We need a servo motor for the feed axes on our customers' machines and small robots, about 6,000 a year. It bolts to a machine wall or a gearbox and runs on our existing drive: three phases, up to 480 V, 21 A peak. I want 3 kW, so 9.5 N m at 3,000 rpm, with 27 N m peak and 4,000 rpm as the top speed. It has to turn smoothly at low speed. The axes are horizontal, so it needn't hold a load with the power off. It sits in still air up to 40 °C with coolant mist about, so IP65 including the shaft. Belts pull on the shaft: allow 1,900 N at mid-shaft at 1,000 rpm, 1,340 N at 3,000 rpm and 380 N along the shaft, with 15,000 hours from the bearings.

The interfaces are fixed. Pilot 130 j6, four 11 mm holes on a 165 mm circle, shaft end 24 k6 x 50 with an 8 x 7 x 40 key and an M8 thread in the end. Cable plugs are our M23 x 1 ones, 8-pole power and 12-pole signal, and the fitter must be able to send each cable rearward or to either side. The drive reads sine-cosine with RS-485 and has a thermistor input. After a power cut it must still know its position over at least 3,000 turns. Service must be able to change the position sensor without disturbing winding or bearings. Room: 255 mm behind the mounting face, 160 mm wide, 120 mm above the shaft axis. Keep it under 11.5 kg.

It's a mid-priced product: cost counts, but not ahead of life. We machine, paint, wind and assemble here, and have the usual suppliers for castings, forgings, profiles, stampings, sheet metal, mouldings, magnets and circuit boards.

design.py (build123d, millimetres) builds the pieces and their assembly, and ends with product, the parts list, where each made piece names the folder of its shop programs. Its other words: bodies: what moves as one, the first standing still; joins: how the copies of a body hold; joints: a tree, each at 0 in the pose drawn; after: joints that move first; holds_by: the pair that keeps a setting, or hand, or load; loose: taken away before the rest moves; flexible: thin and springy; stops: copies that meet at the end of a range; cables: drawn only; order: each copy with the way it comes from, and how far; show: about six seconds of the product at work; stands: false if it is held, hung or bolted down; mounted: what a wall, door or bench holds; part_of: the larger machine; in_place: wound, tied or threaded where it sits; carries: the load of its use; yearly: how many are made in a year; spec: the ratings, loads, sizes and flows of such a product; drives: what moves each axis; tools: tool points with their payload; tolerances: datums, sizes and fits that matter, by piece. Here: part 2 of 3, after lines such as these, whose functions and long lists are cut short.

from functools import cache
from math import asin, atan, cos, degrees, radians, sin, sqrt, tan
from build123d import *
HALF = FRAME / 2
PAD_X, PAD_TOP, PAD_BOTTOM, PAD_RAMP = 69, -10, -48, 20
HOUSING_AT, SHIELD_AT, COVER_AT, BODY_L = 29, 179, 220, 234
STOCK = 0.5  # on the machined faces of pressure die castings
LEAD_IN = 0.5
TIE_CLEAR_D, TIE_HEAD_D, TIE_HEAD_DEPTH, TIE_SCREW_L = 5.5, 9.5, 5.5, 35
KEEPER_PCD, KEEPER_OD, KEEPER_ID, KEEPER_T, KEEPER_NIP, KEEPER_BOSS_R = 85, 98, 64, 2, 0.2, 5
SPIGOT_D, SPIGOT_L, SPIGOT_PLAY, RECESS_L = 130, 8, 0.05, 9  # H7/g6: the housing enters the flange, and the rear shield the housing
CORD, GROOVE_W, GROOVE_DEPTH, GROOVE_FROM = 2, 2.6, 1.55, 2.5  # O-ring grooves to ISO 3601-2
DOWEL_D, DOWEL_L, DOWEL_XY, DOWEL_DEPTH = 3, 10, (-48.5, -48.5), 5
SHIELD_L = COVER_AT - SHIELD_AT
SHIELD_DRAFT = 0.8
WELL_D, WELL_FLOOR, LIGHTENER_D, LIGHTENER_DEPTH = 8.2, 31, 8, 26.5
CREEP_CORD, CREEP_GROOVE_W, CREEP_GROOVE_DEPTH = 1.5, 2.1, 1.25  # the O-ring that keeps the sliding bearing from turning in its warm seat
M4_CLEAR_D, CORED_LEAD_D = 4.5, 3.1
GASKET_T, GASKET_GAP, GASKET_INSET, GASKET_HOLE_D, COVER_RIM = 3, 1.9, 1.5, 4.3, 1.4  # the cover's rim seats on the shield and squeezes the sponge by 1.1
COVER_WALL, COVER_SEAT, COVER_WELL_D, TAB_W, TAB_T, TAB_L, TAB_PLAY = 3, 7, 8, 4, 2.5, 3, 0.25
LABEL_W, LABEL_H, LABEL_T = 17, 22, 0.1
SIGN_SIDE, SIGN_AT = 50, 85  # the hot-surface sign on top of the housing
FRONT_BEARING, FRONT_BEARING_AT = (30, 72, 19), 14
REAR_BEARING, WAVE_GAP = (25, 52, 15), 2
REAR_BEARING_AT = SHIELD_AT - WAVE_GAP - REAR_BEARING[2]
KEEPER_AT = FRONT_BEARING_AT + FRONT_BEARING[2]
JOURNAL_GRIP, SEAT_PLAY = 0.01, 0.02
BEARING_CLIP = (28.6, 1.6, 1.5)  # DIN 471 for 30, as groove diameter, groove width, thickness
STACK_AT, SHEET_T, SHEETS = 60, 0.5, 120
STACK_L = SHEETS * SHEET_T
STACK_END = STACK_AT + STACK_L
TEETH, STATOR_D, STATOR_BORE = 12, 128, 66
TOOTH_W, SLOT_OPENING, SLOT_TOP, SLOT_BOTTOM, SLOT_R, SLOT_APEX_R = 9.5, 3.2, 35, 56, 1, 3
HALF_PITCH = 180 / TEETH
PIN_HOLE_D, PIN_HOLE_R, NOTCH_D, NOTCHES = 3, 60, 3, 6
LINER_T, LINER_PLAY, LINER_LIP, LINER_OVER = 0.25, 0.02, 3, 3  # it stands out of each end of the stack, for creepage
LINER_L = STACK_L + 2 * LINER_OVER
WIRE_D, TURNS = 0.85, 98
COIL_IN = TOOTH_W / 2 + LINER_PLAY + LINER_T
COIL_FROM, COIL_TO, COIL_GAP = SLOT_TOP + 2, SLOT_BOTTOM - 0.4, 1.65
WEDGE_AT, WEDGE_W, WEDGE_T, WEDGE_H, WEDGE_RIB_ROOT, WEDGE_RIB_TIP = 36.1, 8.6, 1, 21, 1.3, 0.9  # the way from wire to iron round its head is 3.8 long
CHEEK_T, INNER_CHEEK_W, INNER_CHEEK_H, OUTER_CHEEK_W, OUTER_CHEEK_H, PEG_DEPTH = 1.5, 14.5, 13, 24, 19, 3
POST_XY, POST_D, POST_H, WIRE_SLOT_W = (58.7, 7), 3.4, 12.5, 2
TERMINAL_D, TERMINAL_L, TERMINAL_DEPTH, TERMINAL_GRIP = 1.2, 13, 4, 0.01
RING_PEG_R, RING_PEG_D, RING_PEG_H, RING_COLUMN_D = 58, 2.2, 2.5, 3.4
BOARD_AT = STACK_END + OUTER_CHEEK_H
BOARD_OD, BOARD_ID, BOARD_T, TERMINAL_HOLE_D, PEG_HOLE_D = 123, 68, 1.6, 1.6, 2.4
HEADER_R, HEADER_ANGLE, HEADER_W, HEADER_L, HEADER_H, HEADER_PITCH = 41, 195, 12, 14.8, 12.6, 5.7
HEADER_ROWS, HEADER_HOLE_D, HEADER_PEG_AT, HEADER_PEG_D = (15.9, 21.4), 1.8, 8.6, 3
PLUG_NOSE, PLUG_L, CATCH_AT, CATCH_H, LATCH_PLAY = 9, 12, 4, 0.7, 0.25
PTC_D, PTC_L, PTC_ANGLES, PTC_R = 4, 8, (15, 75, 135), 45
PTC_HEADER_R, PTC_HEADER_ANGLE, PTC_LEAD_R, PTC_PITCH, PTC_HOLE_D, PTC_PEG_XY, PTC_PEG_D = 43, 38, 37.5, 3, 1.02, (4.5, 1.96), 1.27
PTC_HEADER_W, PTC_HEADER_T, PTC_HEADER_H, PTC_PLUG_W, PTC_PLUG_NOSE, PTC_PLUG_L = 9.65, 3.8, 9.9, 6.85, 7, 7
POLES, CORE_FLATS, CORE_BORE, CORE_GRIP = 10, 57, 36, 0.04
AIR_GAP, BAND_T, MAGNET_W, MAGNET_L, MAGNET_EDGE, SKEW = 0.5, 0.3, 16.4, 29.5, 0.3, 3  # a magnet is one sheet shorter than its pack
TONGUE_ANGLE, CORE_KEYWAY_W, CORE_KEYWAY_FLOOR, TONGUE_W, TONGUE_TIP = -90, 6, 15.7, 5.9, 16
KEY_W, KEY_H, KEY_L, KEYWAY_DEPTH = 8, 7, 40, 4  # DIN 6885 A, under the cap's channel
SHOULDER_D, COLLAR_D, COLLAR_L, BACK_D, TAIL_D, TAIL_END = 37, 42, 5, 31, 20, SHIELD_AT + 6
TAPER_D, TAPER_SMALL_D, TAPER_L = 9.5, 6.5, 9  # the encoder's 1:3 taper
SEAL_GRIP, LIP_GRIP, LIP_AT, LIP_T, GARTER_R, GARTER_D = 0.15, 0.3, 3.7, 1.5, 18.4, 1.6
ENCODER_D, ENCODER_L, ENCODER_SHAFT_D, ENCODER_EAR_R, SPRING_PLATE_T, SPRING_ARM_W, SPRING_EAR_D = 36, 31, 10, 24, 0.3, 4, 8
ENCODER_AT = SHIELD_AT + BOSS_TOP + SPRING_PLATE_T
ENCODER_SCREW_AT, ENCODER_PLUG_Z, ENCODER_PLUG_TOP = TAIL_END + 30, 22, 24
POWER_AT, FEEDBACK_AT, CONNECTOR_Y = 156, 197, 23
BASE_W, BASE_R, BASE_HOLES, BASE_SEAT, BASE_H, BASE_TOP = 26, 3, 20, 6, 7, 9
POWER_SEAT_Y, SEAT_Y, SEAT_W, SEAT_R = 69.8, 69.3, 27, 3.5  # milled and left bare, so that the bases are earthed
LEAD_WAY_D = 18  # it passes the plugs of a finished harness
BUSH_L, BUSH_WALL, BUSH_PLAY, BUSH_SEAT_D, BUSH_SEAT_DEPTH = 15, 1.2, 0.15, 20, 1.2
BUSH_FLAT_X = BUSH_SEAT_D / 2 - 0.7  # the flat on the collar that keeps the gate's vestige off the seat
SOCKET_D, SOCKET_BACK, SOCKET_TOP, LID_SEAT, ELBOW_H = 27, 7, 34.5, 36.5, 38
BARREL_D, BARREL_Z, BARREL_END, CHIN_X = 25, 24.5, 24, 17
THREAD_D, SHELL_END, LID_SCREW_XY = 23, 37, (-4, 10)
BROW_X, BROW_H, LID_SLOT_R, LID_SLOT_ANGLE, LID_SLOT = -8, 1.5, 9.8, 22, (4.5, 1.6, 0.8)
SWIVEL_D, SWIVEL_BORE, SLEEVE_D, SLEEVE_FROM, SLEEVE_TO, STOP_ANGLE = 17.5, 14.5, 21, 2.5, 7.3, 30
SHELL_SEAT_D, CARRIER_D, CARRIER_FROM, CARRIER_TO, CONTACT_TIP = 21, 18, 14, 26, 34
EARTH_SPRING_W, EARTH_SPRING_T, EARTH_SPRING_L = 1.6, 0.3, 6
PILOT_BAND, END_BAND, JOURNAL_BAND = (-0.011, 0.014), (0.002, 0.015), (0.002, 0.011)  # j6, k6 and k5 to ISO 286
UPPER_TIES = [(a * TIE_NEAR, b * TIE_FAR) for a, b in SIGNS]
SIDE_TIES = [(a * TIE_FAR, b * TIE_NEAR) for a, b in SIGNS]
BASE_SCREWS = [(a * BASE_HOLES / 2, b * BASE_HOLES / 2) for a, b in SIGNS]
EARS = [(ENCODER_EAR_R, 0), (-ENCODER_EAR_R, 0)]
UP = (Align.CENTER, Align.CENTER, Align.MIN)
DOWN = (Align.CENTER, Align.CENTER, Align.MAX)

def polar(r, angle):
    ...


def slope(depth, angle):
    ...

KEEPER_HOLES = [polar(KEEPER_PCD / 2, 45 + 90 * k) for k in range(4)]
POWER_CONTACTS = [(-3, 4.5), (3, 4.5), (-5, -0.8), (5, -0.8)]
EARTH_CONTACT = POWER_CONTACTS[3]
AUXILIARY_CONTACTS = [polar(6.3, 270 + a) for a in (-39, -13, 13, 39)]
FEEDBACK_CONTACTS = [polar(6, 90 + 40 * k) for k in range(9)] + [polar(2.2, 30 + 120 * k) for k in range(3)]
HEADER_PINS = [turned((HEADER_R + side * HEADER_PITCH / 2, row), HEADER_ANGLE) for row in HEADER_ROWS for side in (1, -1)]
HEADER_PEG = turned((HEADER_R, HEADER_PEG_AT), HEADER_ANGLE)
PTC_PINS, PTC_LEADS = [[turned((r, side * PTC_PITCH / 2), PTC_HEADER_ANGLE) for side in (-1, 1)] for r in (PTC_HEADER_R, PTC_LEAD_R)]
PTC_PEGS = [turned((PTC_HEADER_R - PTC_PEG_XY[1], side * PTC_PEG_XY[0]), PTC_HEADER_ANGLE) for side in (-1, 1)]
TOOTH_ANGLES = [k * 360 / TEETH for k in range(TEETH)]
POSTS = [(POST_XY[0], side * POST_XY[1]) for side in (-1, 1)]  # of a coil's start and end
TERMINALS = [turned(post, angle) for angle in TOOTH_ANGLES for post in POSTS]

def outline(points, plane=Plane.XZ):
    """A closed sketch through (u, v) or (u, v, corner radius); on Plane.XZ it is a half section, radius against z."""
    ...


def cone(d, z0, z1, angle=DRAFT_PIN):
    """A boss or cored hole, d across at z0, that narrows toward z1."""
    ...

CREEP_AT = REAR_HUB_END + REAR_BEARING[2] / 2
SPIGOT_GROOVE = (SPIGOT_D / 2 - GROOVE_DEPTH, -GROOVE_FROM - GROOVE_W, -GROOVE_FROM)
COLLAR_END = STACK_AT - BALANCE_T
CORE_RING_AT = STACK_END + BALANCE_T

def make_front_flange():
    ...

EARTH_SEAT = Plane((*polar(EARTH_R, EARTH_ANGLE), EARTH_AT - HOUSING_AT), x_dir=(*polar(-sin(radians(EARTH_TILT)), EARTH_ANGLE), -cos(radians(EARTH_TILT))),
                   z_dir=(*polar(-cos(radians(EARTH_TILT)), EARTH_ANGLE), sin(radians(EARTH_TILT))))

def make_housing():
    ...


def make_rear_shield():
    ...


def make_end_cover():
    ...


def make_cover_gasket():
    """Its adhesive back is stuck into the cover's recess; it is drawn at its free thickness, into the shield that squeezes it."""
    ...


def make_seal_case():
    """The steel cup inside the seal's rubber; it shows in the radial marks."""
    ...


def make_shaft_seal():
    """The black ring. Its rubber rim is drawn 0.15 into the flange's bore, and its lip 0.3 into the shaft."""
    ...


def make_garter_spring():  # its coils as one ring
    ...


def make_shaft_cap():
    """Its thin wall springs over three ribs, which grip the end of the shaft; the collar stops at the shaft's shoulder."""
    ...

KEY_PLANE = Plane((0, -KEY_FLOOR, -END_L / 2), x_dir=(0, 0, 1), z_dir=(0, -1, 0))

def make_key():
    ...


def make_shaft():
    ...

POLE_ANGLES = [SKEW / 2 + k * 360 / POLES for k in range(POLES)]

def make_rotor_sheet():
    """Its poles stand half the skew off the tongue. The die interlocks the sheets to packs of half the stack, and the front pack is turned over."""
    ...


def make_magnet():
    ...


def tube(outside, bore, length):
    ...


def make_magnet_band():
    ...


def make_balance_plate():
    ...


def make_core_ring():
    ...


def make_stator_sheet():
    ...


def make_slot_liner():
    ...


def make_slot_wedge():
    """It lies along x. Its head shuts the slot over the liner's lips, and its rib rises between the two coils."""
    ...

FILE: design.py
@cache
def make_tooth_insulator():
    """A saddle on the end of the tooth on +x, between two cheeks; the liners overlap its flanks, and a peg in its foot enters the stack.

    Behind the outer cheek stand the posts of the coil's two terminals, and a column whose peg locates the connection ring.
    """
    half, crest, end = TOOTH_W / 2, LINER_OVER + COIL_IN, Plane.YZ.offset(SLOT_TOP - 0.5)
    with BuildPart() as insulator:
        with BuildSketch(end):
            SlotCenterToCenter(2 * LINER_OVER, 2 * COIL_IN, 90)
            Polygon((-half, 0), (half, 0), (half - 0.2, crest + 1), (0.2 - half, crest + 1), align=None, mode=Mode.INTERSECT)
            add(outline([(CHEEK_T - half, 0), (half - CHEEK_T, 0), (half - CHEEK_T - 0.15, crest - CHEEK_T, 3), (CHEEK_T + 0.15 - half, crest - CHEEK_T, 3)], Plane.XY), mode=Mode.SUBTRACT)
        extrude(amount=SLOT_BOTTOM - SLOT_TOP + 1)
        for face, way, w, h in ((SLOT_TOP, -1, INNER_CHEEK_W, INNER_CHEEK_H), (SLOT_BOTTOM, 1, OUTER_CHEEK_W, OUTER_CHEEK_H)):
            with BuildSketch():
                with Locations((face + way * CHEEK_T / 2, 0)):
                    Rectangle(CHEEK_T, w)
            extrude(amount=h, taper=0.5)
        with BuildSketch():
            with Locations((SLOT_BOTTOM + CHEEK_T / 2, 0)):
                Rectangle(PIN_HOLE_R + 2 - SLOT_BOTTOM - CHEEK_T / 2, 2 * PIN_HOLE_D, align=(Align.MIN, Align.CENTER))
        extrude(amount=CHEEK_T, taper=1)
        with Locations((PIN_HOLE_R, 0)):
            add(cone(PIN_HOLE_D - 0.04, 0, -PEG_DEPTH, 1))
        with Locations((RING_PEG_R, 0)):
            add(cone(RING_COLUMN_D, 0, OUTER_CHEEK_H, 0.5))
            add(cone(RING_PEG_D, OUTER_CHEEK_H, OUTER_CHEEK_H + RING_PEG_H, 2))
        with Locations(*POSTS):
            add(cone(POST_D, 0, POST_H, 0.5))
        with Locations(*[(x, y, POST_H) for x, y in POSTS]):
            Hole((TERMINAL_D - TERMINAL_GRIP) / 2, TERMINAL_DEPTH)
        for _, y in POSTS:
            slot = [(y - WIRE_SLOT_W / 2, POST_H), (y + WIRE_SLOT_W / 2, POST_H), (y + WIRE_SLOT_W / 2 + 0.3, OUTER_CHEEK_H), (y - WIRE_SLOT_W / 2 - 0.3, OUTER_CHEEK_H)]
            extrude(outline(slot, Plane.YZ.offset(SLOT_BOTTOM)), amount=CHEEK_T, mode=Mode.SUBTRACT)
    return insulator.part


def coil_out(r):
    """Half the coil's width at radius r: it fills its half of the slot up to the needle's lane."""
    return slope(r, HALF_PITCH) - COIL_GAP


@cache
def make_coil():  # its turns as one body
    """Round the tooth on +x; start and end pass the slots in the outer cheek and are wrapped round their terminals."""
    side = [(COIL_FROM, COIL_IN), (COIL_TO, COIL_IN, 0.8), (COIL_TO, coil_out(COIL_TO), 1), (COIL_FROM, coil_out(COIL_FROM), 1)]
    with BuildPart() as coil:
        extrude(outline(side, Plane.XY), amount=LINER_L, dir=(0, 0, 1))
        mirror(about=Plane.XZ)
        revolve(outline(side, Plane.XY), Axis.X, -180)
        revolve(outline(side, Plane.XY.offset(LINER_L)), Axis((0, 0, LINER_L), (1, 0, 0)), 180)
        for x, y in POSTS:
            with Locations((x, y, LINER_L - LINER_OVER + POST_H)):
                Cylinder(TERMINAL_D / 2 + WIRE_D, 3 * WIRE_D, align=UP)
                with Locations(Location((0, 0, 0.6 * WIRE_D), (0, 90, 0))):
                    Cylinder(WIRE_D / 2, x - COIL_TO + 2, align=DOWN)
                Cylinder(TERMINAL_D / 2, 3 * WIRE_D, align=UP, mode=Mode.SUBTRACT)
    return coil.part


@cache
def make_coil_terminal():
    """Its pointed tip finds its hole in the connection ring."""
    r = TERMINAL_D / 2
    with BuildPart() as pin:  # without the barbs that hold it in its post
        revolve(outline([(0, 0), (r - 0.2, 0), (r, 0.4), (r, TERMINAL_L - 0.8), (r - 0.4, TERMINAL_L), (0, TERMINAL_L)]), Axis.Z)
    return pin.part


@cache
def make_connection_ring():
    with BuildPart() as board:
        add(tube(BOARD_OD, BOARD_ID, BOARD_T))
        with Locations(*TERMINALS):
            Hole(TERMINAL_HOLE_D / 2)
        with PolarLocations(RING_PEG_R, TEETH):
            Hole(PEG_HOLE_D / 2)
        with Locations(*PTC_PINS, *PTC_LEADS):
            Hole(PTC_HOLE_D / 2)
        with Locations(*PTC_PEGS):
            Hole(PTC_PEG_D / 2)
        with Locations(*HEADER_PINS):
            Hole(HEADER_HOLE_D / 2)
        with Locations(HEADER_PEG):
            Hole(HEADER_PEG_D / 2)
    return board.part


PLUG_WAYS = [(side * HEADER_PITCH / 2, (HEADER_H + row * HEADER_PITCH) / 2) for row in (-1, 1) for side in (1, -1)]
TO_BACK, TO_MOUTH = (Align.CENTER, Align.MIN, Align.MIN), (Align.CENTER, Align.MAX, Align.MIN)


def plug_nose(length):
    """Square with one corner cut off, so that it goes in one way only."""
    half = HEADER_W / 2 - 0.8
    with BuildPart() as nose:
        extrude(outline([(-half, 0.9), (half - 2, 0.9), (half, 2.9), (half, HEADER_H - 0.9), (-half, HEADER_H - 0.9)]), amount=length, dir=(0, 1, 0))
    return nose.part


@cache
def make_phase_header():
    """Its mouth is at y = 0 and faces -y."""
    with BuildPart() as header:
        Box(HEADER_W, HEADER_L, HEADER_H, align=TO_BACK)
        add(plug_nose(PLUG_NOSE + 1), mode=Mode.SUBTRACT)
        extrude(outline([(CATCH_AT - 2, HEADER_H), (CATCH_AT, HEADER_H), (CATCH_AT, HEADER_H + CATCH_H)], Plane.YZ), amount=1.5, both=True)
        for (x, z), row in zip(PLUG_WAYS, sorted(2 * HEADER_ROWS)):
            with Locations((x, HEADER_L, z - 0.5)):
                Box(1.1, row + 0.55 - HEADER_L, 1, align=TO_BACK)
            with Locations((x, row, z)):
                Cylinder(HEADER_HOLE_D / 2 - 0.4, z + BOARD_T + 1, align=DOWN)
        with Locations((0, HEADER_PEG_AT)):
            Cylinder(HEADER_PEG_D / 2 - 0.05, BOARD_T + 1, align=DOWN)
    return header.part


@cache
def make_phase_plug():
    """With the latch that drops behind the header's catch."""
    under, hook, root = HEADER_H + CATCH_H + 0.3, CATCH_AT + LATCH_PLAY, 2 - PLUG_L
    with BuildPart() as plug:
        Box(HEADER_W, PLUG_L, HEADER_H, align=TO_MOUTH)
        add(plug_nose(PLUG_NOSE))
        extrude(outline([(root, HEADER_H), (root + 2, HEADER_H), (root + 2, under), (hook, under), (hook, HEADER_H + 0.05), (hook + 2, under), (hook + 2, under + 1.2), (root, under + 1.2)], Plane.YZ), amount=2, both=True)
        with Locations(Plane.XZ.offset(PLUG_L)), Locations(*PLUG_WAYS):
            Hole(1.6, 1)
    return plug.part


def thermistor_nose(length):
    """With one corner cut off, so that it goes in one way only; it hangs from the header's mouth."""
    w, t = PTC_PLUG_W / 2 - 0.5, PTC_HEADER_T / 2 - 0.6
    with BuildPart() as nose:
        extrude(outline([(-w, -t), (w, -t), (w, t - 0.8), (w - 0.8, t), (-w, t)], Plane.XY.offset(PTC_HEADER_H)), amount=length, dir=(0, 0, -1))
    return nose.part


def make_thermistor_header():
    """Its mouth faces +z, and its catch -y."""
    catch = PTC_HEADER_H - CATCH_AT
    with BuildPart() as header:
        Box(PTC_HEADER_W, PTC_HEADER_T, PTC_HEADER_H, align=UP)
        add(thermistor_nose(PTC_PLUG_NOSE + 0.5), mode=Mode.SUBTRACT)
        extrude(outline([(-PTC_HEADER_T / 2, catch + 2), (-PTC_HEADER_T / 2, catch), (-PTC_HEADER_T / 2 - CATCH_H, catch)], Plane.YZ), amount=0.7, both=True)
        with GridLocations(PTC_PITCH, 0, 2, 1):
            Cylinder(PTC_HOLE_D / 2 - 0.1, BOARD_T + 1, align=DOWN)
        with GridLocations(2 * PTC_PEG_XY[0], 0, 2, 1), Locations((0, PTC_PEG_XY[1])):
            Box(PTC_PEG_D, PTC_PEG_D, 1.5, align=UP)
            Cylinder(PTC_PEG_D / 2 - 0.05, BOARD_T + 1, align=DOWN)
    return header.part


def make_thermistor_plug():
    """With the latch that drops behind the header's catch."""
    wall, top = -PTC_HEADER_T / 2, PTC_HEADER_H + PTC_PLUG_L
    under, hook = wall - CATCH_H - 0.3, PTC_HEADER_H - CATCH_AT - LATCH_PLAY
    with BuildPart() as plug:
        with Locations((0, 0, PTC_HEADER_H)):
            Box(PTC_PLUG_W, PTC_HEADER_T, PTC_PLUG_L, align=UP)
        add(thermistor_nose(PTC_PLUG_NOSE))
        extrude(outline([(wall, top), (wall, top - 1.5), (under, top - 1.5), (under, hook), (wall - 0.05, hook), (under, hook - 2), (under - 0.9, hook - 2), (under - 0.9, top)], Plane.YZ), amount=1.5, both=True)
        with Locations((0, 0, top)), GridLocations(PTC_PITCH, 0, 2, 1):
            Hole(0.9, 1)
    return plug.part


@cache
def make_thermistor():
    """It lies along the valley between two end turns."""
    with BuildPart() as sensor:
        Cylinder(PTC_D / 2, PTC_L)
        fillet(sensor.edges().filter_by(GeomType.CIRCLE), 1)
    return sensor.part


@cache
def make_bearing_keeper():
    with BuildPart() as keeper:
        add(tube(KEEPER_OD, KEEPER_ID, KEEPER_T))
        with Locations(*KEEPER_HOLES):
            Hole(M4_CLEAR_D / 2)
    return keeper.part


def bearing_ring(sizes, outer):
    """The outer ring with its seals and its row of balls, or the inner ring."""
    bore, outside, width = sizes
    pitch_r, ball_r = (bore + outside) / 4, 0.145 * (outside - bore)
    land = 0.6 * ball_r
    with BuildPart() as ring:
        add(tube(outside, 2 * (pitch_r + land), width) if outer else tube(2 * (pitch_r - land), bore, width))
        chamfer(ring.edges().filter_by(GeomType.CIRCLE).group_by(SortBy.RADIUS)[-1 if outer else 0], LEAD_IN)
        with Locations((0, 0, width / 2)):  # the balls as one ring
            Torus(pitch_r, ball_r + (0 if outer else 0.02), mode=Mode.ADD if outer else Mode.SUBTRACT)
        if outer:
            with Locations((0, 0, 0.5), (0, 0, width - 1.5)):
                add(tube(2 * (pitch_r + land) + 1, 2 * (pitch_r - land) + 0.1, 1))
    return ring.part


def make_front_bearing_outer():
    return bearing_ring(FRONT_BEARING, True)


def make_front_bearing_inner():
    return bearing_ring(FRONT_BEARING, False)


def make_rear_bearing_outer():
    return bearing_ring(REAR_BEARING, True)


def make_rear_bearing_inner():
    return bearing_ring(REAR_BEARING, False)


def circlip(groove_d, _, thickness):
    with BuildPart() as clip:
        with BuildSketch():
            with Locations((0, -0.7)):
                Circle(groove_d / 2 + 0.1 * groove_d)
            with GridLocations(6, 0, 2, 1), Locations((0, groove_d / 2 + 2.2)):
                Circle(2.4)
                Circle(1, mode=Mode.SUBTRACT)
            Circle(groove_d / 2, mode=Mode.SUBTRACT)
            Rectangle(1.6, groove_d, align=(Align.CENTER, Align.MIN), mode=Mode.SUBTRACT)
        extrude(amount=thickness)
    return clip.part


def make_bearing_circlip():
    return circlip(*BEARING_CLIP)


def make_wave_washer():
    """Drawn 0.2 higher than its gap, into the outer ring that it presses."""
    t, wave, outside, bore = 0.5, 11, REAR_BEARING[1] - 1, REAR_BEARING[1] - 9
    low, high = -0.2, WAVE_GAP - t
    with BuildPart() as washer:
        with BuildSketch(Plane.XZ):
            with BuildLine():
                for lift in (0, t):
                    for k in range(-2, 3):
                        ThreePointArc(((k - 0.5) * wave, (low + high) / 2 + lift), (k * wave, (high if k % 2 else low) + lift), ((k + 0.5) * wave, (low + high) / 2 + lift))
                for x in (-2.5 * wave, 2.5 * wave):
                    Line((x, (low + high) / 2), (x, (low + high) / 2 + t))
            make_face()
        extrude(amount=outside, both=True)
        Cylinder(outside / 2, 4 * WAVE_GAP, mode=Mode.INTERSECT)
        Cylinder(bore / 2, 4 * WAVE_GAP, mode=Mode.SUBTRACT)
    return washer.part


def o_ring(bore, cord):
    with BuildPart() as ring:
        Torus((bore + cord) / 2, cord / 2)
    return ring.part


BODY_O_RING, CREEP_O_RING, BASE_O_RING = (SPIGOT_D - 2 * CORD, CORD), (REAR_BEARING[1], CREEP_CORD), (21, 1)


def make_front_o_ring():
    return o_ring(*BODY_O_RING)


def make_rear_o_ring():
    return o_ring(*BODY_O_RING)


def make_bearing_o_ring():
    return o_ring(*CREEP_O_RING)


def make_base_o_ring():
    return o_ring(*BASE_O_RING)


def make_encoder_body():
    """With the keyed socket on top, and its spring plate: each ear hangs on a quarter circle with 31 of free length.

    An end float of 0.6, from tolerances and heat, takes 1 N and stresses the arms to 110 MPa.
    """
    with BuildPart() as encoder:
        Cylinder(ENCODER_D / 2, ENCODER_L, align=UP)
        chamfer(encoder.edges().filter_by(GeomType.CIRCLE).sort_by(Axis.Z)[-1], 1)
        with BuildSketch():
            Circle(ENCODER_EAR_R + SPRING_ARM_W / 2)
            Circle(ENCODER_EAR_R - SPRING_ARM_W / 2, mode=Mode.SUBTRACT)
            with PolarLocations(0, 2, 90):
                Rectangle(ENCODER_D, ENCODER_D, align=(Align.MIN, Align.MIN), mode=Mode.SUBTRACT)
            Rectangle(SPRING_ARM_W, 2 * ENCODER_EAR_R + SPRING_ARM_W)
            Circle(ENCODER_D / 2 - 3)
            with Locations(*EARS):
                Circle(SPRING_EAR_D / 2)
                Circle(1.6, mode=Mode.SUBTRACT)
        extrude(amount=-SPRING_PLATE_T)
        Hole(ENCODER_SHAFT_D / 2 + 0.03)
        with Locations((0, ENCODER_D / 2, ENCODER_PLUG_Z)):
            Box(12, 8, 4, mode=Mode.SUBTRACT)
            with Locations((0, 0, 2)):
                Box(2, 8, 2, mode=Mode.SUBTRACT)
    return encoder.part


def make_encoder_shaft():
    end = ENCODER_SCREW_AT - TAIL_END
    with BuildPart() as shaft:
        revolve(outline([(2.15, -TAPER_L), (TAPER_SMALL_D / 2, -TAPER_L), (TAPER_D / 2, 0), (TAPER_D / 2, 1), (ENCODER_SHAFT_D / 2, 1), (ENCODER_SHAFT_D / 2, end), (2.15, end)]), Axis.Z)
    return shaft.part


def make_encoder_plug():
    low = ENCODER_D / 2 - 4
    with BuildPart() as plug:
        with Locations((0, (low + ENCODER_PLUG_TOP) / 2, 0)):
            Box(12, ENCODER_PLUG_TOP - low, 4)
            with Locations((0, 0, 2)):
                Box(1.8, ENCODER_PLUG_TOP - low, 1.8)
    return plug.part


@cache
def make_lead_bush():
    """It lines a connector's lead way; its collar lies under the connector's base."""
    r, collar, neck = LEAD_WAY_D / 2 - BUSH_PLAY, BUSH_SEAT_D / 2 - 0.1, BUSH_SEAT_DEPTH - 0.1
    lean = slope(BUSH_L, 0.6)
    with BuildPart() as bush:
        revolve(outline([
            (r - BUSH_WALL, 0, 0.8), (collar, 0), (collar, -neck), (r, -neck), (r - lean, -BUSH_L, 0.3), (r - lean - BUSH_WALL, -BUSH_L, 0.8)]), Axis.Z)
        split(bisect_by=Plane.YZ.offset(BUSH_FLAT_X), keep=Keep.BOTTOM)
    return bush.part


def stop_lug(angle, r0, r1):
    with BuildPart() as lug:
        revolve(outline([(r0, SLEEVE_TO + 0.2), (r1, SLEEVE_TO + 0.2), (r1, BASE_TOP), (r0, BASE_TOP)], Plane.XZ.rotated((0, 0, angle - STOP_ANGLE / 2))), Axis.Z, STOP_ANGLE)
    return lug.part


@cache
def make_connector_base():
    with BuildPart() as base:
        with BuildSketch():
            RectangleRounded(BASE_W, BASE_W, BASE_R)
        extrude(amount=BASE_H)
        chamfer(base.edges().group_by(Axis.Z)[-1], 0.6)
        with Locations(*[(x, y, BASE_SEAT) for x, y in BASE_SCREWS]):
            Cylinder(4.2, BASE_H, align=UP, mode=Mode.SUBTRACT)
            Hole(1.35, BASE_SEAT)
        Cylinder(11.5, BASE_TOP, align=UP)
        # bore for sleeve and socket, O-ring groove and stop
        bore = SWIVEL_D / 2 + 0.03
        revolve(outline([(0, 0), (bore + 0.9, 0), (bore + 0.9, 1.2), (bore, 1.2), (bore, SLEEVE_FROM), (SLEEVE_D / 2, SLEEVE_FROM), (SLEEVE_D / 2, BASE_TOP), (0, BASE_TOP)]), Axis.Z, mode=Mode.SUBTRACT)
        add(tube(BASE_O_RING[0] + 2.4, BASE_O_RING[0] - 0.4, 0.8), mode=Mode.SUBTRACT)
        add(stop_lug(180, bore + 0.2, SLEEVE_D / 2 + 0.5))
    return base.part


@cache
def make_friction_sleeve():
    """Elastic, and drawn 0.2 into the socket that it grips."""
    return tube(SLEEVE_D, SWIVEL_D - 0.4, SLEEVE_TO - SLEEVE_FROM)


def socket_side():
    """The socket's cheek seen from the side, which the hood closes round; the seam steps up in front."""
    return outline([(-SOCKET_D, 0), (SOCKET_BACK, 0), (SOCKET_BACK, SOCKET_TOP, 10), (BROW_X, SOCKET_TOP), (BROW_X - BROW_H, SOCKET_TOP + BROW_H), (-SOCKET_D, SOCKET_TOP + BROW_H)])


def elbow_plan(z):
    """Socket and hood from above: round in front, with a groove over each front screw for the driver."""
    with BuildSketch(Plane.XY.offset(z)) as plan:
        Circle(SOCKET_D / 2)
        Rectangle(SOCKET_BACK, SOCKET_D, align=(Align.MIN, Align.CENTER))
        split(bisect_by=Plane.YZ.offset(SOCKET_BACK), keep=Keep.BOTTOM)
        with Locations(*BASE_SCREWS[1:3]):
            Circle(2.7, mode=Mode.SUBTRACT)
    return plan.sketch


def elbow_room():
    """The way of the leads, up the socket and along the barrel."""
    with BuildPart() as room:
        Cylinder(SWIVEL_BORE / 2, SOCKET_TOP - 0.5, align=UP)
        with BuildSketch(Plane.YZ):
            with Locations((0, BARREL_Z)):
                Circle(CARRIER_D / 2 - 0.8)
        extrude(amount=CARRIER_FROM)
        with Locations((3, 0, BARREL_Z - 5)):
            Sphere(6.5)
    return room.part


LID_SCREWS = [LID_SCREW_XY, (LID_SCREW_XY[0], -LID_SCREW_XY[1])]


@cache
def make_connector_socket():
    with BuildPart() as socket:
        extrude(elbow_plan(BASE_TOP), amount=SOCKET_TOP + BROW_H - BASE_TOP)
        extrude(socket_side(), amount=SOCKET_D, both=True, mode=Mode.INTERSECT)
        revolve(outline([(11.5, BASE_TOP), (2 * SOCKET_D, BASE_TOP), (2 * SOCKET_D, BASE_TOP + 3), (SOCKET_D / 2 + 2, BASE_TOP + 3), (SOCKET_D / 2, BASE_TOP + 2)]), Axis.Z, mode=Mode.SUBTRACT)
        # swivel with its rolled end and stop
        revolve(outline([(0, 0.2), (SWIVEL_D / 2 + 0.7, 0.2), (SWIVEL_D / 2 + 0.7, 1.15), (SWIVEL_D / 2, 1.15), (SWIVEL_D / 2, BASE_TOP), (11.5, BASE_TOP), (11.5, BASE_TOP + 1), (0, BASE_TOP + 1)]), Axis.Z)
        add(stop_lug(0, SWIVEL_D / 2 - 0.5, SLEEVE_D / 2 - 0.2))
        add(elbow_room(), mode=Mode.SUBTRACT)
        with Locations(*[(x, y, SOCKET_TOP) for x, y in LID_SCREWS]):
            Hole(1, 7)
    return socket.part


@cache
def make_connector_hood():
    with BuildPart() as hood:
        # lid, with a rounded rim
        extrude(elbow_plan(BASE_TOP + 1), amount=ELBOW_H - BASE_TOP - 1)
        rim = [(SOCKET_D / 2 - 2, ELBOW_H + 1), (SOCKET_D / 2 - 2, ELBOW_H), (SOCKET_D / 2, ELBOW_H, 1.5), (SOCKET_D / 2, ELBOW_H - 2), (SOCKET_D, ELBOW_H - 2), (SOCKET_D, ELBOW_H + 1)]
        revolve(outline(rim, Plane.YZ), Axis.Z, 180, mode=Mode.SUBTRACT)
        for side in (1, -1):
            extrude(outline([(side * y, *rest) for y, *rest in rim], Plane.YZ), amount=SOCKET_BACK, dir=(1, 0, 0), mode=Mode.SUBTRACT)
        # barrel and chin, as x, width, bottom, top and the corner radii below and above
        rows = [(SOCKET_BACK, SOCKET_D, BASE_TOP + 1, ELBOW_H, 3, 1.5), (SOCKET_BACK + 5, SOCKET_D - 0.5, BASE_TOP + 1, ELBOW_H - 0.2, 5, 5), (CHIN_X, BARREL_D + 1, BASE_TOP - 0.5, ELBOW_H - 0.5, 8, 10),
                (BARREL_END, BARREL_D, BARREL_Z - BARREL_D / 2, BARREL_Z + BARREL_D / 2, 12.3, 12.3)]
        loft([outline([(-w / 2, low, r0), (w / 2, low, r0), (w / 2, top, r1), (-w / 2, top, r1)], Plane.YZ.offset(x)) for x, w, low, top, r0, r1 in rows], ruled=True)
        with Locations((CHIN_X + 2, 0, ELBOW_H - 1.5)):
            Cylinder(2, 1.7, align=UP)
        extrude(socket_side(), amount=SOCKET_D, both=True, mode=Mode.SUBTRACT)
        # lead way, seat of the shell and screw notches
        add(elbow_room(), mode=Mode.SUBTRACT)
        with BuildSketch(Plane.YZ.offset(CARRIER_FROM)):
            with Locations((0, BARREL_Z)):
                Circle(SHELL_SEAT_D / 2)
        extrude(amount=BARREL_END, mode=Mode.SUBTRACT)
        with Locations(*[(x, y, LID_SEAT) for x, y in LID_SCREWS]):
            Cylinder(2.7, 3, align=UP, mode=Mode.SUBTRACT)
            Hole(1.1, 4)
        # two slots in the lid's brow
        with BuildSketch(Plane.XY.offset(ELBOW_H)):
            with PolarLocations(LID_SLOT_R, 2, 180 - LID_SLOT_ANGLE, 4 * LID_SLOT_ANGLE):
                SlotOverall(*LID_SLOT[:2], rotation=90)
        extrude(amount=-LID_SLOT[2], mode=Mode.SUBTRACT)
    return hood.part


@cache
def make_connector_shell():
    """M23 x 1 outside; built along z, which lies along the barrel."""
    r = THREAD_D / 2
    with BuildPart() as shell:
        revolve(outline([
            (CARRIER_D / 2, CARRIER_FROM), (SHELL_SEAT_D / 2, CARRIER_FROM), (SHELL_SEAT_D / 2, BARREL_END), (r, BARREL_END), (r, BARREL_END + 1), (r - 0.8, BARREL_END + 1), (r - 0.8, BARREL_END + 2),
            (r, BARREL_END + 2.8), (r, SHELL_END - 0.7), (r - 0.7, SHELL_END), (r - 1.6, SHELL_END), (r - 1.6, CARRIER_TO), (CARRIER_D / 2, CARRIER_TO)]), Axis.Z)
        with Locations((0, r - 1.4, CARRIER_TO)):  # coding key
            Box(2, 2, SHELL_END - CARRIER_TO - 2, align=UP)
    return shell.part


def carrier(*groups):
    with BuildPart() as insert:
        with Locations((0, 0, CARRIER_FROM)):
            Cylinder(CARRIER_D / 2, CARRIER_TO - CARRIER_FROM, align=UP)
        for places, d in groups:
            with Locations(*places):
                Hole(d / 2 + 0.4)
    return insert.part


EARTH_SIDE = Location((0, 0, CARRIER_FROM), (0, 0, degrees(atan(EARTH_CONTACT[1] / EARTH_CONTACT[0]))))  # x points through the earth contact
EARTH_CONTACT_R = Vector(*EARTH_CONTACT).length


def make_power_carrier():
    with BuildPart() as insert:
        add(carrier((POWER_CONTACTS, 2), (AUXILIARY_CONTACTS, 1)))
        with Locations(EARTH_SIDE), Locations((EARTH_CONTACT_R, 0)):
            Box(CARRIER_D, EARTH_SPRING_W + 0.2, EARTH_SPRING_L + 0.2, align=(Align.MIN, Align.CENTER, Align.MIN), mode=Mode.SUBTRACT)
    return insert.part


def make_earth_spring():
    """A hairpin in the power carrier that bonds the shell, and with it hood and socket, to the earth contact; drawn 0.1 into each."""
    near, far, t = EARTH_CONTACT_R + 1.3, CARRIER_D / 2 + 0.1, EARTH_SPRING_T
    outside, inside = [[(near + by, 0), (near + by, EARTH_SPRING_L - by, 1.2 - by), (far - by, EARTH_SPRING_L - by, 1.2 - by), (far - by, 0)] for by in (0, t)]
    with BuildPart() as spring:
        extrude(outline(outside + inside[::-1]), amount=EARTH_SPRING_W / 2, both=True)
    return spring.part


def make_feedback_carrier():
    return carrier((FEEDBACK_CONTACTS, 1))


def contact(d):
    with BuildPart() as pin:
        revolve(outline([(0, CARRIER_FROM), (d / 2 + 0.4, CARRIER_FROM), (d / 2 + 0.4, CARRIER_TO), (d / 2, CARRIER_TO), (d / 2, CONTACT_TIP, 0.4 * d), (0, CONTACT_TIP)]), Axis.Z)
    return pin.part


@cache
def make_power_contact():
    return contact(2)


@cache
def make_signal_contact():
    return contact(1)


LUG_T, LUG_L, LUG_BARREL_D, TOOTHED_T = 0.8, 15, 4, 0.5


def make_earth_lug():
    with BuildPart() as lug:
        with BuildSketch():
            Circle(4)
            Rectangle(LUG_L / 2 + 1, LUG_BARREL_D - 1, align=(Align.MIN, Align.CENTER))
            Circle(2.15, mode=Mode.SUBTRACT)
        extrude(amount=LUG_T)
        with BuildSketch(Plane.YZ.offset(LUG_L / 2)):
            with Locations((0, LUG_BARREL_D / 2 - 0.1)):
                Circle(LUG_BARREL_D / 2)
        extrude(amount=LUG_L / 2)
    return lug.part


def make_toothed_washer():
    with BuildPart() as washer:
        add(tube(8, 4.3, TOOTHED_T))
        with PolarLocations(4, 10):
            Box(2, 0.8, 2, mode=Mode.SUBTRACT)
    return washer.part


def make_rating_label():
    with BuildPart() as label:
        with BuildSketch():
            RectangleRounded(LABEL_W, LABEL_H, 1.5)
        extrude(amount=LABEL_T)
    return label.part


def make_warning_sign():
    half, rise = SIGN_SIDE / 2, SIGN_SIDE * sqrt(3) / 4
    with BuildPart() as sign:
        extrude(outline([(-half, -rise, 2), (half, -rise, 2), (0, rise, 2)], Plane.XY), amount=LABEL_T, dir=(0, 0, 1))
    return sign.part


def dowel_pin(d, length):
    """ISO 2338."""
    with BuildPart() as dowel:
        Cylinder(d / 2, length, align=UP)
        chamfer(dowel.edges().filter_by(GeomType.CIRCLE), 0.3)
    return dowel.part


def make_dowel():
    return dowel_pin(DOWEL_D, DOWEL_L)


@cache
def socket_screw(d, length):
    """ISO 4762."""
    head, key = {4: (7, 3), 5: (8.5, 4)}[d]
    with BuildPart() as screw:
        revolve(outline([(0, -length), (0.38 * d, -length), (d / 2, 0.12 * d - length), (d / 2, 0), (head / 2, 0), (head / 2, d, 0.1 * d), (0, d)]), Axis.Z)
        with BuildSketch(Plane.XY.offset(d)):
            RegularPolygon(key / 2, 6, major_radius=False)
        extrude(amount=-0.55 * d, mode=Mode.SUBTRACT)
    return screw.part


@cache
def pan_screw(d, length):
    """ISO 7045."""
    head, high = {2: (4, 1.6), 2.5: (5, 2.1), 3: (5.6, 2.4), 4: (8, 3.1)}[d]
    with BuildPart() as screw:
        revolve(outline([(0, -length), (0.38 * d, -length), (d / 2, 0.12 * d - length), (d / 2, 0), (head / 2, 0), (head / 2, high, 0.6 * high), (0, high)]), Axis.Z)
        with BuildSketch(Plane.XY.offset(high)):
            Rectangle(d, 0.22 * d)
            Rectangle(0.22 * d, d)
        extrude(amount=-0.6 * high, mode=Mode.SUBTRACT)
    return screw.part


def at(station, x=0, y=0, angle=0, forward=False):
    """The place of a piece on the motor's axis; forward turns its z toward the shaft end."""
    return Location(Plane.YZ) * Location((x, y + HALF, station), (0, 0, angle)) * Location((0, 0, 0), (180 * forward, 0, 0))


POWER = Location((POWER_AT, CONNECTOR_Y, HALF + POWER_SEAT_Y))
FEEDBACK = Location((FEEDBACK_AT, -CONNECTOR_Y, HALF + SEAT_Y))
ELBOWS = (POWER, FEEDBACK)
BARREL = Location((0, 0, BARREL_Z)) * Location(Plane.YZ)
PACK = SHEETS // 2

MAGNET_PLACES = [(STACK_AT + (row + 0.5) * STACK_L / 2 - MAGNET_L / 2, TONGUE_ANGLE + angle - (1 - row) * SKEW) for row in (0, 1) for angle in POLE_ANGLES]
HEADER = at(BOARD_AT + BOARD_T, *polar(HEADER_R, HEADER_ANGLE), HEADER_ANGLE)
PTC_HEADER = at(BOARD_AT + BOARD_T, *polar(PTC_HEADER_R, PTC_HEADER_ANGLE), PTC_HEADER_ANGLE + 90)
EARTH = at(HOUSING_AT) * Location(EARTH_SEAT)
PTC_RISE = sqrt((coil_out(PTC_R) + PTC_D / 2 / cos(radians(HALF_PITCH))) ** 2 - slope(PTC_R, HALF_PITCH) ** 2)
THERMISTORS = [at(STACK_END + LINER_OVER + PTC_RISE, *polar(PTC_R / cos(radians(HALF_PITCH)), a), a) * Location((0, 0, 0), (0, 88, 0)) for a in PTC_ANGLES]
WEDGE = Location(Plane((WEDGE_AT, 0, 0), x_dir=(0, 0, 1), z_dir=(1, 0, 0)))
LABEL_Z = (PAD_RAMP + SHIELD_L) / 2
LABEL = at(SHIELD_AT + LABEL_Z, PAD_X - slope(SHIELD_L + STOCK - LABEL_Z, SHIELD_DRAFT), PAD_BOTTOM + LABEL_H / 2 + 3) * Location((0, 0, 0), (0, 90 + SHIELD_DRAFT, 0))

if __name__ == "__main__":
    assembly = Compound(children=[
        at(0) * make_front_flange(),  # Front flange-1
        at(HOUSING_AT) * make_housing(),  # Housing-1
        at(SHIELD_AT) * make_rear_shield(),  # Rear shield-1
        at(COVER_AT + GASKET_GAP - GASKET_T) * make_cover_gasket(),  # Cover gasket-1
        at(COVER_AT) * make_end_cover(),  # End cover-1
        at(0) * make_shaft_seal(),  # Shaft seal-1
        at(0) * make_seal_case(),  # Seal case-1
        at(LIP_AT) * make_garter_spring(),  # Garter spring-1
        at(0) * make_shaft_cap(),  # Shaft cap-1
        at(0) * make_shaft(),  # Shaft-1
        at(0) * Location(KEY_PLANE) * make_key(),  # Key-1
        *[at(STACK_AT + (k + (k < PACK)) * SHEET_T, angle=TONGUE_ANGLE, forward=k < PACK) * make_rotor_sheet() for k in range(SHEETS)],  # Rotor sheet
        *[at(z, angle=a) * make_magnet() for z, a in MAGNET_PLACES],  # Magnet
        at(STACK_AT) * make_magnet_band(),  # Magnet band-1
        *[at(z, angle=TONGUE_ANGLE) * make_balance_plate() for z in (COLLAR_END, STACK_END)],  # Balance plate
        at(CORE_RING_AT) * make_core_ring(),  # Core ring-1
        *[at(STACK_AT + k * SHEET_T) * make_stator_sheet() for k in range(SHEETS)],  # Stator sheet
        *[at(STACK_AT - LINER_OVER, angle=a) * make_slot_liner() for a in TOOTH_ANGLES],  # Slot liner
        *[at(z, angle=a, forward=z == STACK_AT) * make_tooth_insulator() for z in (STACK_AT, STACK_END) for a in TOOTH_ANGLES],  # Tooth insulator
        *[at(STACK_AT - LINER_OVER, angle=a) * make_coil() for a in TOOTH_ANGLES],  # Coil
        *[at(STACK_END + POST_H - TERMINAL_DEPTH, x, y) * make_coil_terminal() for x, y in TERMINALS],  # Coil terminal
        *[at(STACK_AT + STACK_L / 2, angle=a + HALF_PITCH) * WEDGE * make_slot_wedge() for a in TOOTH_ANGLES],  # Slot wedge
        *[place * make_thermistor() for place in THERMISTORS],  # Thermistor
        at(BOARD_AT) * make_connection_ring(),  # Connection ring-1
        HEADER * make_phase_header(),  # Phase header-1
        HEADER * make_phase_plug(),  # Phase plug-1
        PTC_HEADER * make_thermistor_header(),  # Thermistor header-1
        PTC_HEADER * make_thermistor_plug(),  # Thermistor plug-1
        at(FRONT_BEARING_AT) * make_front_bearing_outer(),  # Front bearing outer-1
        at(FRONT_BEARING_AT) * make_front_bearing_inner(),  # Front bearing inner-1
        at(REAR_BEARING_AT) * make_rear_bearing_outer(),  # Rear bearing outer-1
        at(REAR_BEARING_AT) * make_rear_bearing_inner(),  # Rear bearing inner-1
        at(KEEPER_AT) * make_bearing_keeper(),  # Bearing keeper-1
        at(FRONT_BEARING_AT - BEARING_CLIP[2]) * make_bearing_circlip(),  # Bearing circlip-1
        at(SHIELD_AT - WAVE_GAP) * make_wave_washer(),  # Wave washer-1
        at(HOUSING_AT + sum(SPIGOT_GROOVE[1:]) / 2) * make_front_o_ring(),  # Front O-ring-1
        at(SHIELD_AT + sum(SPIGOT_GROOVE[1:]) / 2) * make_rear_o_ring(),  # Rear O-ring-1
        at(SHIELD_AT + CREEP_AT) * make_bearing_o_ring(),  # Bearing O-ring-1
        *[at(z - DOWEL_DEPTH, *DOWEL_XY) * make_dowel() for z in (HOUSING_AT, SHIELD_AT)],  # Dowel
        at(ENCODER_AT) * make_encoder_body(),  # Encoder body-1
        at(TAIL_END) * make_encoder_shaft(),  # Encoder shaft-1
        at(ENCODER_AT + ENCODER_PLUG_Z) * make_encoder_plug(),  # Encoder plug-1
        *[place * Location((0, 0, -0.1)) * make_lead_bush() for place in ELBOWS],  # Lead bush
        *[place * make_connector_base() for place in ELBOWS],  # Connector base
        *[place * Location((0, 0, BASE_O_RING[1] / 2 - 0.1)) * make_base_o_ring() for place in ELBOWS],  # Base O-ring
        *[place * Location((0, 0, SLEEVE_FROM)) * make_friction_sleeve() for place in ELBOWS],  # Friction sleeve
        *[place * make_connector_socket() for place in ELBOWS],  # Connector socket
        *[place * make_connector_hood() for place in ELBOWS],  # Connector hood
        *[place * BARREL * make_connector_shell() for place in ELBOWS],  # Connector shell
        POWER * BARREL * make_power_carrier(),  # Power carrier-1
        POWER * BARREL * EARTH_SIDE * make_earth_spring(),  # Earth spring-1
        FEEDBACK * BARREL * make_feedback_carrier(),  # Feedback carrier-1
        *[POWER * BARREL * Location(p) * make_power_contact() for p in POWER_CONTACTS],  # Power contact
        *[place * BARREL * Location(p) * make_signal_contact() for place, pins in ((POWER, AUXILIARY_CONTACTS), (FEEDBACK, FEEDBACK_CONTACTS)) for p in pins],  # Signal contact
        EARTH * make_toothed_washer(),  # Toothed washer-1
        EARTH * Location((0, 0, TOOTHED_T)) * make_earth_lug(),  # Earth lug-1
        EARTH * Location((0, 0, TOOTHED_T + LUG_T)) * pan_screw(4, 8),  # Earth screw-1
        LABEL * make_rating_label(),  # Rating label-1
        Location((SIGN_AT, 0, 2 * HALF)) * make_warning_sign(),  # Warning sign-1
        *[at(TIE_HEAD_DEPTH, x, y, forward=True) * socket_screw(5, TIE_SCREW_L) for x, y in UPPER_TIES + SIDE_TIES],  # Flange screw
        *[at(KEEPER_AT + KEEPER_T, x, y) * socket_screw(4, 10) for x, y in KEEPER_HOLES],  # Keeper screw
        *[at(SHIELD_AT + WELL_FLOOR, x, y) * socket_screw(4, 40) for x, y in SIDE_TIES],  # Shield screw
        *[at(COVER_AT + COVER_SEAT, x, y) * socket_screw(4, 16) for x, y in UPPER_TIES],  # Cover screw
        at(ENCODER_SCREW_AT) * socket_screw(4, 50),  # Encoder screw-1
        *[at(ENCODER_AT, x, y) * pan_screw(3, 6) for x, y in EARS],  # Spring plate screw
        *[place * Location((x, y, BASE_SEAT)) * pan_screw(2.5, 10) for place in ELBOWS for x, y in BASE_SCREWS],  # Base screw
        *[place * Location((x, y, LID_SEAT)) * pan_screw(2, 8) for place in ELBOWS for x, y in LID_SCREWS],  # Hood screw
    ])


def copies(name, first, last=None):
    return [f"{name}-{k}" for k in (range(1, first + 1) if last is None else range(first, last + 1))]


def spot(place, *point):
    return [round(v, 2) for v in (place * Location(point)).position]


def heading(place, *way):
    return [round(v, 4) for v in (place * Location(way)).position - place.position]


def station(z, x, y):
    return spot(at(z), x, y, 0)


def through_elbow(body, place, contact_xy):
    """A lead from the crimp end of its contact, round the elbow and down through the wall."""
    x, y = -0.6 * contact_xy[1], 0.75 * contact_xy[0]
    return [[body, spot(place * BARREL, *contact_xy, CARRIER_FROM), FORWARD], [body, spot(place, x, y, BASE_TOP + 2), BELOW], ["frame", spot(place, x, y, -BUSH_L), BELOW]]


def phase_lead(contact_xy, way):
    """Round the inside of the housing to its way in the plug."""
    x, z = way
    return through_elbow("power elbow", POWER, contact_xy) + [
        ["frame", station(BOARD_AT + BOARD_T + z + 6, 0, HEADER_R - 3 + x), [-0.2, -1, 0]], ["frame", station(BOARD_AT + BOARD_T + z + 1, *polar(HEADER_R - 1 + x, 140)), around(140)],
        ["frame", spot(HEADER, x, 1 - PLUG_L, z), heading(HEADER, 0, 1, 0)]]


def earth_lead(contact_xy):
    """To the lug in the housing's bore."""
    return through_elbow("power elbow", POWER, contact_xy) + [
        ["frame", station(POWER_AT - 2, 8, 45), [-0.3, -1, 0]], ["frame", station(BOARD_AT + 6.5, -21, 44.5), [0, -1, 0]],
        ["frame", spot(EARTH, LUG_L, 0, TOOTHED_T + LUG_BARREL_D / 2), heading(EARTH, -1, 0, 0)]]


def thermistor_lead(contact_xy, side):
    """From the power elbow to the thermistors' plug."""
    top = PTC_HEADER_H + PTC_PLUG_L
    return through_elbow("power elbow", POWER, contact_xy) + [
        ["frame", spot(PTC_HEADER, 8, side, top + 7 - side), heading(PTC_HEADER, -1, 0, 0)], ["frame", spot(PTC_HEADER, side * PTC_PITCH / 2, 0, top - 1), FORWARD]]


def around(angle, way=1):
    """The heading round the motor's axis at that angle."""
    return [0, *polar(way, angle + 90)]


def backward(points):
    return [[body, point, [-v for v in way]] for body, point, way in points[::-1]]


def over_end_turns(r, angles, way):
    return [["frame", station(BOARD_AT - 3.5, *polar(r, angle)), around(angle, way)] for angle in angles]


def from_thermistor(k, side):
    """A lead that leaves a thermistor's inner end and rises out of the valley."""
    place = THERMISTORS[k]
    return [["frame", spot(place, 0, side / 2, -PTC_L / 2), heading(place, 0, 0, -1)], ["frame", spot(place, -4, side / 2, -PTC_L / 2 - 3), REARWARD]]


def into_ring(k):
    return [["frame", station(BOARD_AT, *PTC_LEADS[k]), REARWARD]]


def triplet_leads():
    """The three thermistors in series, between their two holes in the connection ring."""
    u, v, w = PTC_ANGLES
    inner, outer = PTC_LEAD_R - 1, PTC_LEAD_R + 3
    return [
        from_thermistor(0, -1) + over_end_turns(inner + 1.5, [u + 9], 1) + into_ring(0),
        *[from_thermistor(k, 1) + over_end_turns(outer, [a + 10, a + 30, a + 50], 1) + backward(from_thermistor(k + 1, -1)) for k, a in enumerate((u, v))],
        from_thermistor(2, 1) + over_end_turns(inner, range(w - 12, PTC_HEADER_ANGLE + 6, -25), -1) + into_ring(1)]


def encoder_lead(contact_xy, k):
    return through_elbow("feedback elbow", FEEDBACK, contact_xy) + [["frame", station(ENCODER_AT + ENCODER_PLUG_Z, 1.25 * (k - 3.5), ENCODER_PLUG_TOP), BELOW]]


def put(way, travel, *names):
    return {"put": list(names), "from": way, "travel": travel}


def stacked(name, first, last):
    return [{"put": [f"{name}-{first}"]}, *[put(REARWARD, 5, sheet) for sheet in copies(name, first + 1, last)]]


def made(folder, material, finish):
    return {"folder": folder, "material": material, "finish": finish}


def bought(name, material, finish, grams, **more):
    return {"bought": name, "material": material, "finish": finish, "grams": grams, **more}


def female(tap, mouth, way):
    return {"male": False, "d": tap[0], "pitch": tap[1], "from": list(mouth), "to": [m + tap[3] * w for m, w in zip(mouth, way)]}


def fit(r, z, size):
    """The band on the diameter of a round face about the motor's axis, which has that radius at z."""
    return {"at": [*polar(r, HALF_PITCH), z], "size": size}


def hood_steps(n, carrier_name, contacts):
    return [{"group": f"hood {n}", "steps": [{"put": [f"Connector hood-{n}", f"Connector shell-{n}", carrier_name, *contacts]}]},
            put(ABOVE, 45, f"@hood {n}"), put(ABOVE, 15, *copies("Hood screw", 2 * n - 1, 2 * n))]


def connector_steps(n, carrier_name, contacts):
    """The harness is made up on the bench, with swivel and bush on its leads. Its plugs are fed through the lead way, and the hood closes once the base is screwed down."""
    return [put(ABOVE, 20, f"Lead bush-{n}"), {"group": f"swivel {n}", "steps": [{"put": [f"Connector base-{n}", f"Friction sleeve-{n}", f"Connector socket-{n}", f"Base O-ring-{n}"]}]},
            put(ABOVE, 20, f"@swivel {n}"), put(ABOVE, 45, *copies("Base screw", 4 * n - 3, 4 * n)), *hood_steps(n, carrier_name, contacts)]


FORWARD, REARWARD, ABOVE, BELOW = [-1, 0, 0], [1, 0, 0], [0, 0, 1], [0, 0, -1]
BLACK, ZINC = "#1d1d1b paint", "zinc steel"
RECEPTACLE = "M23 rotatable angled receptacle, IP67 (8-pole power 630 V 30 A with earthed shell, 12-pole signal)"
ENCODER = "multiturn sine-cosine encoder, 36 mm, 128 periods, 4096 turns, 7 to 12 V 60 mA, taper shaft and spring plate"
SEAL = "radial shaft seal DIN 3760 A 30 x 80 x 10, FKM"
POWER_PINS = copies("Power contact", 4) + copies("Signal contact", 4) + ["Earth spring-1"]
FEEDBACK_PINS = copies("Signal contact", 5, 16)
ENCODER_WIRES = [FEEDBACK_CONTACTS[k] for k in (2, 1, 10, 0, 11, 9, 8, 7)]
RADIAL_LOAD, AXIAL_LOAD = 1900, 380
END_SIZE, JOURNAL_SIZE = [[round(deviation - JOURNAL_GRIP, 3) for deviation in band] for band in (END_BAND, JOURNAL_BAND)]

product = {
    "name": "AC servo motor, 140 mm flange",
    "yearly": 6000,
    "pieces": {
        "Front flange": made("front_flange", "aluminium A356", "aluminium"),  # its sides are painted black and only its face is bright
        "Housing": made("housing", "aluminium 6063-T6", BLACK),
        "Rear shield": made("rear_shield", "aluminium A380", BLACK),
        "End cover": made("end_cover", "aluminium A380", BLACK),
        "Cover gasket": made("cover_gasket", "foam", "black rubber"),  # closed-cell FKM sponge with an adhesive back
        "Shaft cap": {**made("shaft_cap", "LDPE", "#e6df3c plastic"), "flexible": True},
        "Shaft": made("shaft", "steel C45", "steel"),
        "Rotor sheet": made("rotor_sheet", "electrical steel M400-50A", "steel"),
        "Balance plate": made("balance_plate", "aluminium 5052-H32", "aluminium"),
        "Core ring": made("core_ring", "structural steel S355", "steel"),
        "Stator sheet": made("stator_sheet", "electrical steel M400-50A", "steel"),
        "Slot liner": bought(f"aramid paper {LINER_T} thick, cut and folded into the slot", "aramid paper", "#efe9d2 plastic", 1),
        "Slot wedge": made("slot_wedge", "PPS-GF40", "#b9a77c plastic"),
        "Tooth insulator": made("tooth_insulator", "PPS-GF40", "black plastic"),
        "Lead bush": made("lead_bush", "PA6-GF30 V0", "black plastic"),
        "Connection ring": made("connection_ring", "FR4", "green"),
        "Bearing keeper": made("bearing_keeper", "structural steel S355", ZINC),
        "Magnet": bought(f"NdFeB N42UH loaf magnet {MAGNET_L} x {MAGNET_W} x 3.7, nickel plated, 180 C", "NdFeB", "nickel", 12.1),
        "Magnet band": bought("glass-fibre banding tape with resin, class H, wound 0.3 thick", "glass fibre", "#d8c98c plastic", 6.5),
        "Coil": bought(f"enamelled copper winding wire {WIRE_D} mm, grade 2, class H, {TURNS} turns wound on the tooth", "copper", "copper", 91),
        "Coil terminal": bought(f"bobbin terminal pin {TERMINAL_D} x {TERMINAL_L}, barbed, tinned", "phosphor bronze", "tin", 0.13),
        "Thermistor": bought("PTC thermistor 155 C, sleeved, two leads; three in series to DIN 44082", "ceramic", "blue plastic", 0.4),
        "Thermistor header": bought("Micro-Fit upright header, 2-way, 3.0 pitch, keyed, 600 V 5 A, 125 C", "PA6-GF30 V0", "black plastic", 0.6),
        "Thermistor plug": bought("Micro-Fit plug, 2-way, keyed and latching, with two crimp contacts, 600 V 5 A, 125 C", "PA6-GF30 V0", "black plastic", 0.6),
        "Phase header": bought("Mega-Fit right-angle header, 4-way, 5.7 pitch, keyed, 600 V 23 A, 125 C", "PA6-GF30 V0", "black plastic", 4),
        "Phase plug": bought("Mega-Fit plug, 4-way, keyed and latching, with three crimp contacts, 600 V 23 A, 125 C", "PA6-GF30 V0", "black plastic", 5),
        "Front bearing outer": bought("ball bearing 6306-2RZ C3, 30 x 72 x 19, polyurea grease", "bearing steel 100Cr6", "steel", 245),
        "Front bearing inner": bought("ball bearing 6306-2RZ C3, 30 x 72 x 19, polyurea grease", "bearing steel 100Cr6", "steel", 105),
        "Rear bearing outer": bought("ball bearing 6205-2RZ C3, 25 x 52 x 15, polyurea grease", "bearing steel 100Cr6", "steel", 90),
        "Rear bearing inner": bought("ball bearing 6205-2RZ C3, 25 x 52 x 15, polyurea grease", "bearing steel 100Cr6", "steel", 40),
        "Key": bought(f"parallel key DIN 6885 A {KEY_W} x {KEY_H} x {KEY_L}", "steel C45", "steel", 17),
        "Shaft seal": bought(SEAL, "rubber FKM", "black rubber", 22),
        "Seal case": bought(SEAL, "steel DC01", "#8a7555 paint", 36),
        "Garter spring": bought(SEAL, "stainless steel 304", "blackened steel", 0.7),
        "Bearing circlip": bought("circlip DIN 471 30 x 1.5", "spring steel", "blackened steel", 3.3, flexible=True),
        "Wave washer": bought("wave spring washer 51 x 43 x 0.5, free height 3.5, 150 N at 2", "spring steel", "blackened steel", 2.3, flexible=True),
        "Front O-ring": {"bought": "ORING {:g}x{:g}".format(*BODY_O_RING), "material": "rubber FKM"},
        "Rear O-ring": {"bought": "ORING {:g}x{:g}".format(*BODY_O_RING), "material": "rubber FKM"},
        "Bearing O-ring": {"bought": "ORING {:g}x{:g}".format(*CREEP_O_RING), "material": "rubber FKM"},
        "Dowel": {"bought": f"ISO2338 {DOWEL_D}x{DOWEL_L}"},
        "Encoder body": bought(ENCODER, "aluminium", "#8e949a plastic", 52),
        "Encoder shaft": bought(ENCODER, "stainless steel 303", "steel", 18),
        "Encoder plug": bought("keyed plug, 8-pole, 1.25 pitch, 50 V 1 A", "PA6-GF30 V0", "white plastic", 0.6),
        "Connector base": bought(RECEPTACLE, "zinc", BLACK, 14),
        "Base O-ring": bought(RECEPTACLE, "rubber FKM", "black rubber", 0.1),
        "Friction sleeve": bought(RECEPTACLE, "rubber FKM", "black rubber", 1),
        "Connector socket": bought(RECEPTACLE, "zinc", BLACK, 36, threads=[female((2, 0.4, 1.6, 7), (x, y, SOCKET_TOP), BELOW) for x, y in LID_SCREWS]),
        "Connector hood": bought(RECEPTACLE, "zinc", BLACK, 42),
        "Connector shell": bought(RECEPTACLE, "brass", "nickel", 18, hosted=True,  # no screw: its thread takes the nut of the machine's cable plug
                                  threads=[{"male": True, "d": THREAD_D, "pitch": 1, "from": [0, 0, SHELL_END], "to": [0, 0, BARREL_END + 2.8]}]),
        "Power carrier": bought(RECEPTACLE, "PBT-GF30 V0", "#d9782d plastic", 4),
        "Feedback carrier": bought(RECEPTACLE, "PBT-GF30 V0", "#3f7d4f plastic", 4),
        "Power contact": bought(RECEPTACLE, "brass", "gold", 0.9),
        "Earth spring": bought(RECEPTACLE, "phosphor bronze", "nickel", 0.06, flexible=True),
        "Signal contact": bought(RECEPTACLE, "brass", "gold", 0.3),
        "Toothed washer": bought("toothed lock washer DIN 6797 A 4.3", "spring steel", ZINC, 0.1),
        "Earth lug": bought("crimp ring terminal M4, 1.5 mm2", "copper", "tin", 1),
        "Rating label": bought("self-adhesive polyester label 17 x 22", "PET", "#c9cccf plastic", 0.1),
        "Warning sign": bought(f"self-adhesive polyester hot-surface sign ISO 7010 W017, side {SIGN_SIDE}, for 150 C", "PET", "#f2c500 plastic", 0.15),
        # A toothed washer locks the earth screw and thread locker all others, whose threads are listed plain
        "Earth screw": {"bought": "ISO7045 M4x8"},
        "Flange screw": {"bought": f"ISO4762 M5x{TIE_SCREW_L}", "finish": ZINC},
        "Keeper screw": {"bought": "ISO4762 M4x10"},
        "Shield screw": {"bought": "ISO4762 M4x40"},
        "Cover screw": {"bought": "ISO4762 M4x16", "finish": BLACK},
        "Encoder screw": {"bought": "ISO4762 M4x50"},
        "Spring plate screw": {"bought": "ISO7045 M3x6"},
        "Base screw": {"bought": "ISO7045 M2.5x10", "finish": BLACK},
        "Hood screw": {"bought": "ISO7045 M2x8", "finish": BLACK},
    },
    "bodies": {
        "frame": ["Housing-1"],
        "rotor": ["Shaft-1", "Key-1", *copies("Rotor sheet", SHEETS), *copies("Magnet", 2 * POLES), "Magnet band-1", *copies("Balance plate", 2),
                  "Front bearing inner-1", "Rear bearing inner-1", "Bearing circlip-1", "Core ring-1", "Encoder shaft-1", "Encoder screw-1"],
        "cap": ["Shaft cap-1"],
        "power elbow": ["Connector socket-1", "Connector hood-1", "Connector shell-1", "Power carrier-1", *POWER_PINS, *copies("Hood screw", 2)],
        "feedback elbow": ["Connector socket-2", "Connector hood-2", "Connector shell-2", "Feedback carrier-1", *FEEDBACK_PINS, *copies("Hood screw", 3, 4)],
    },
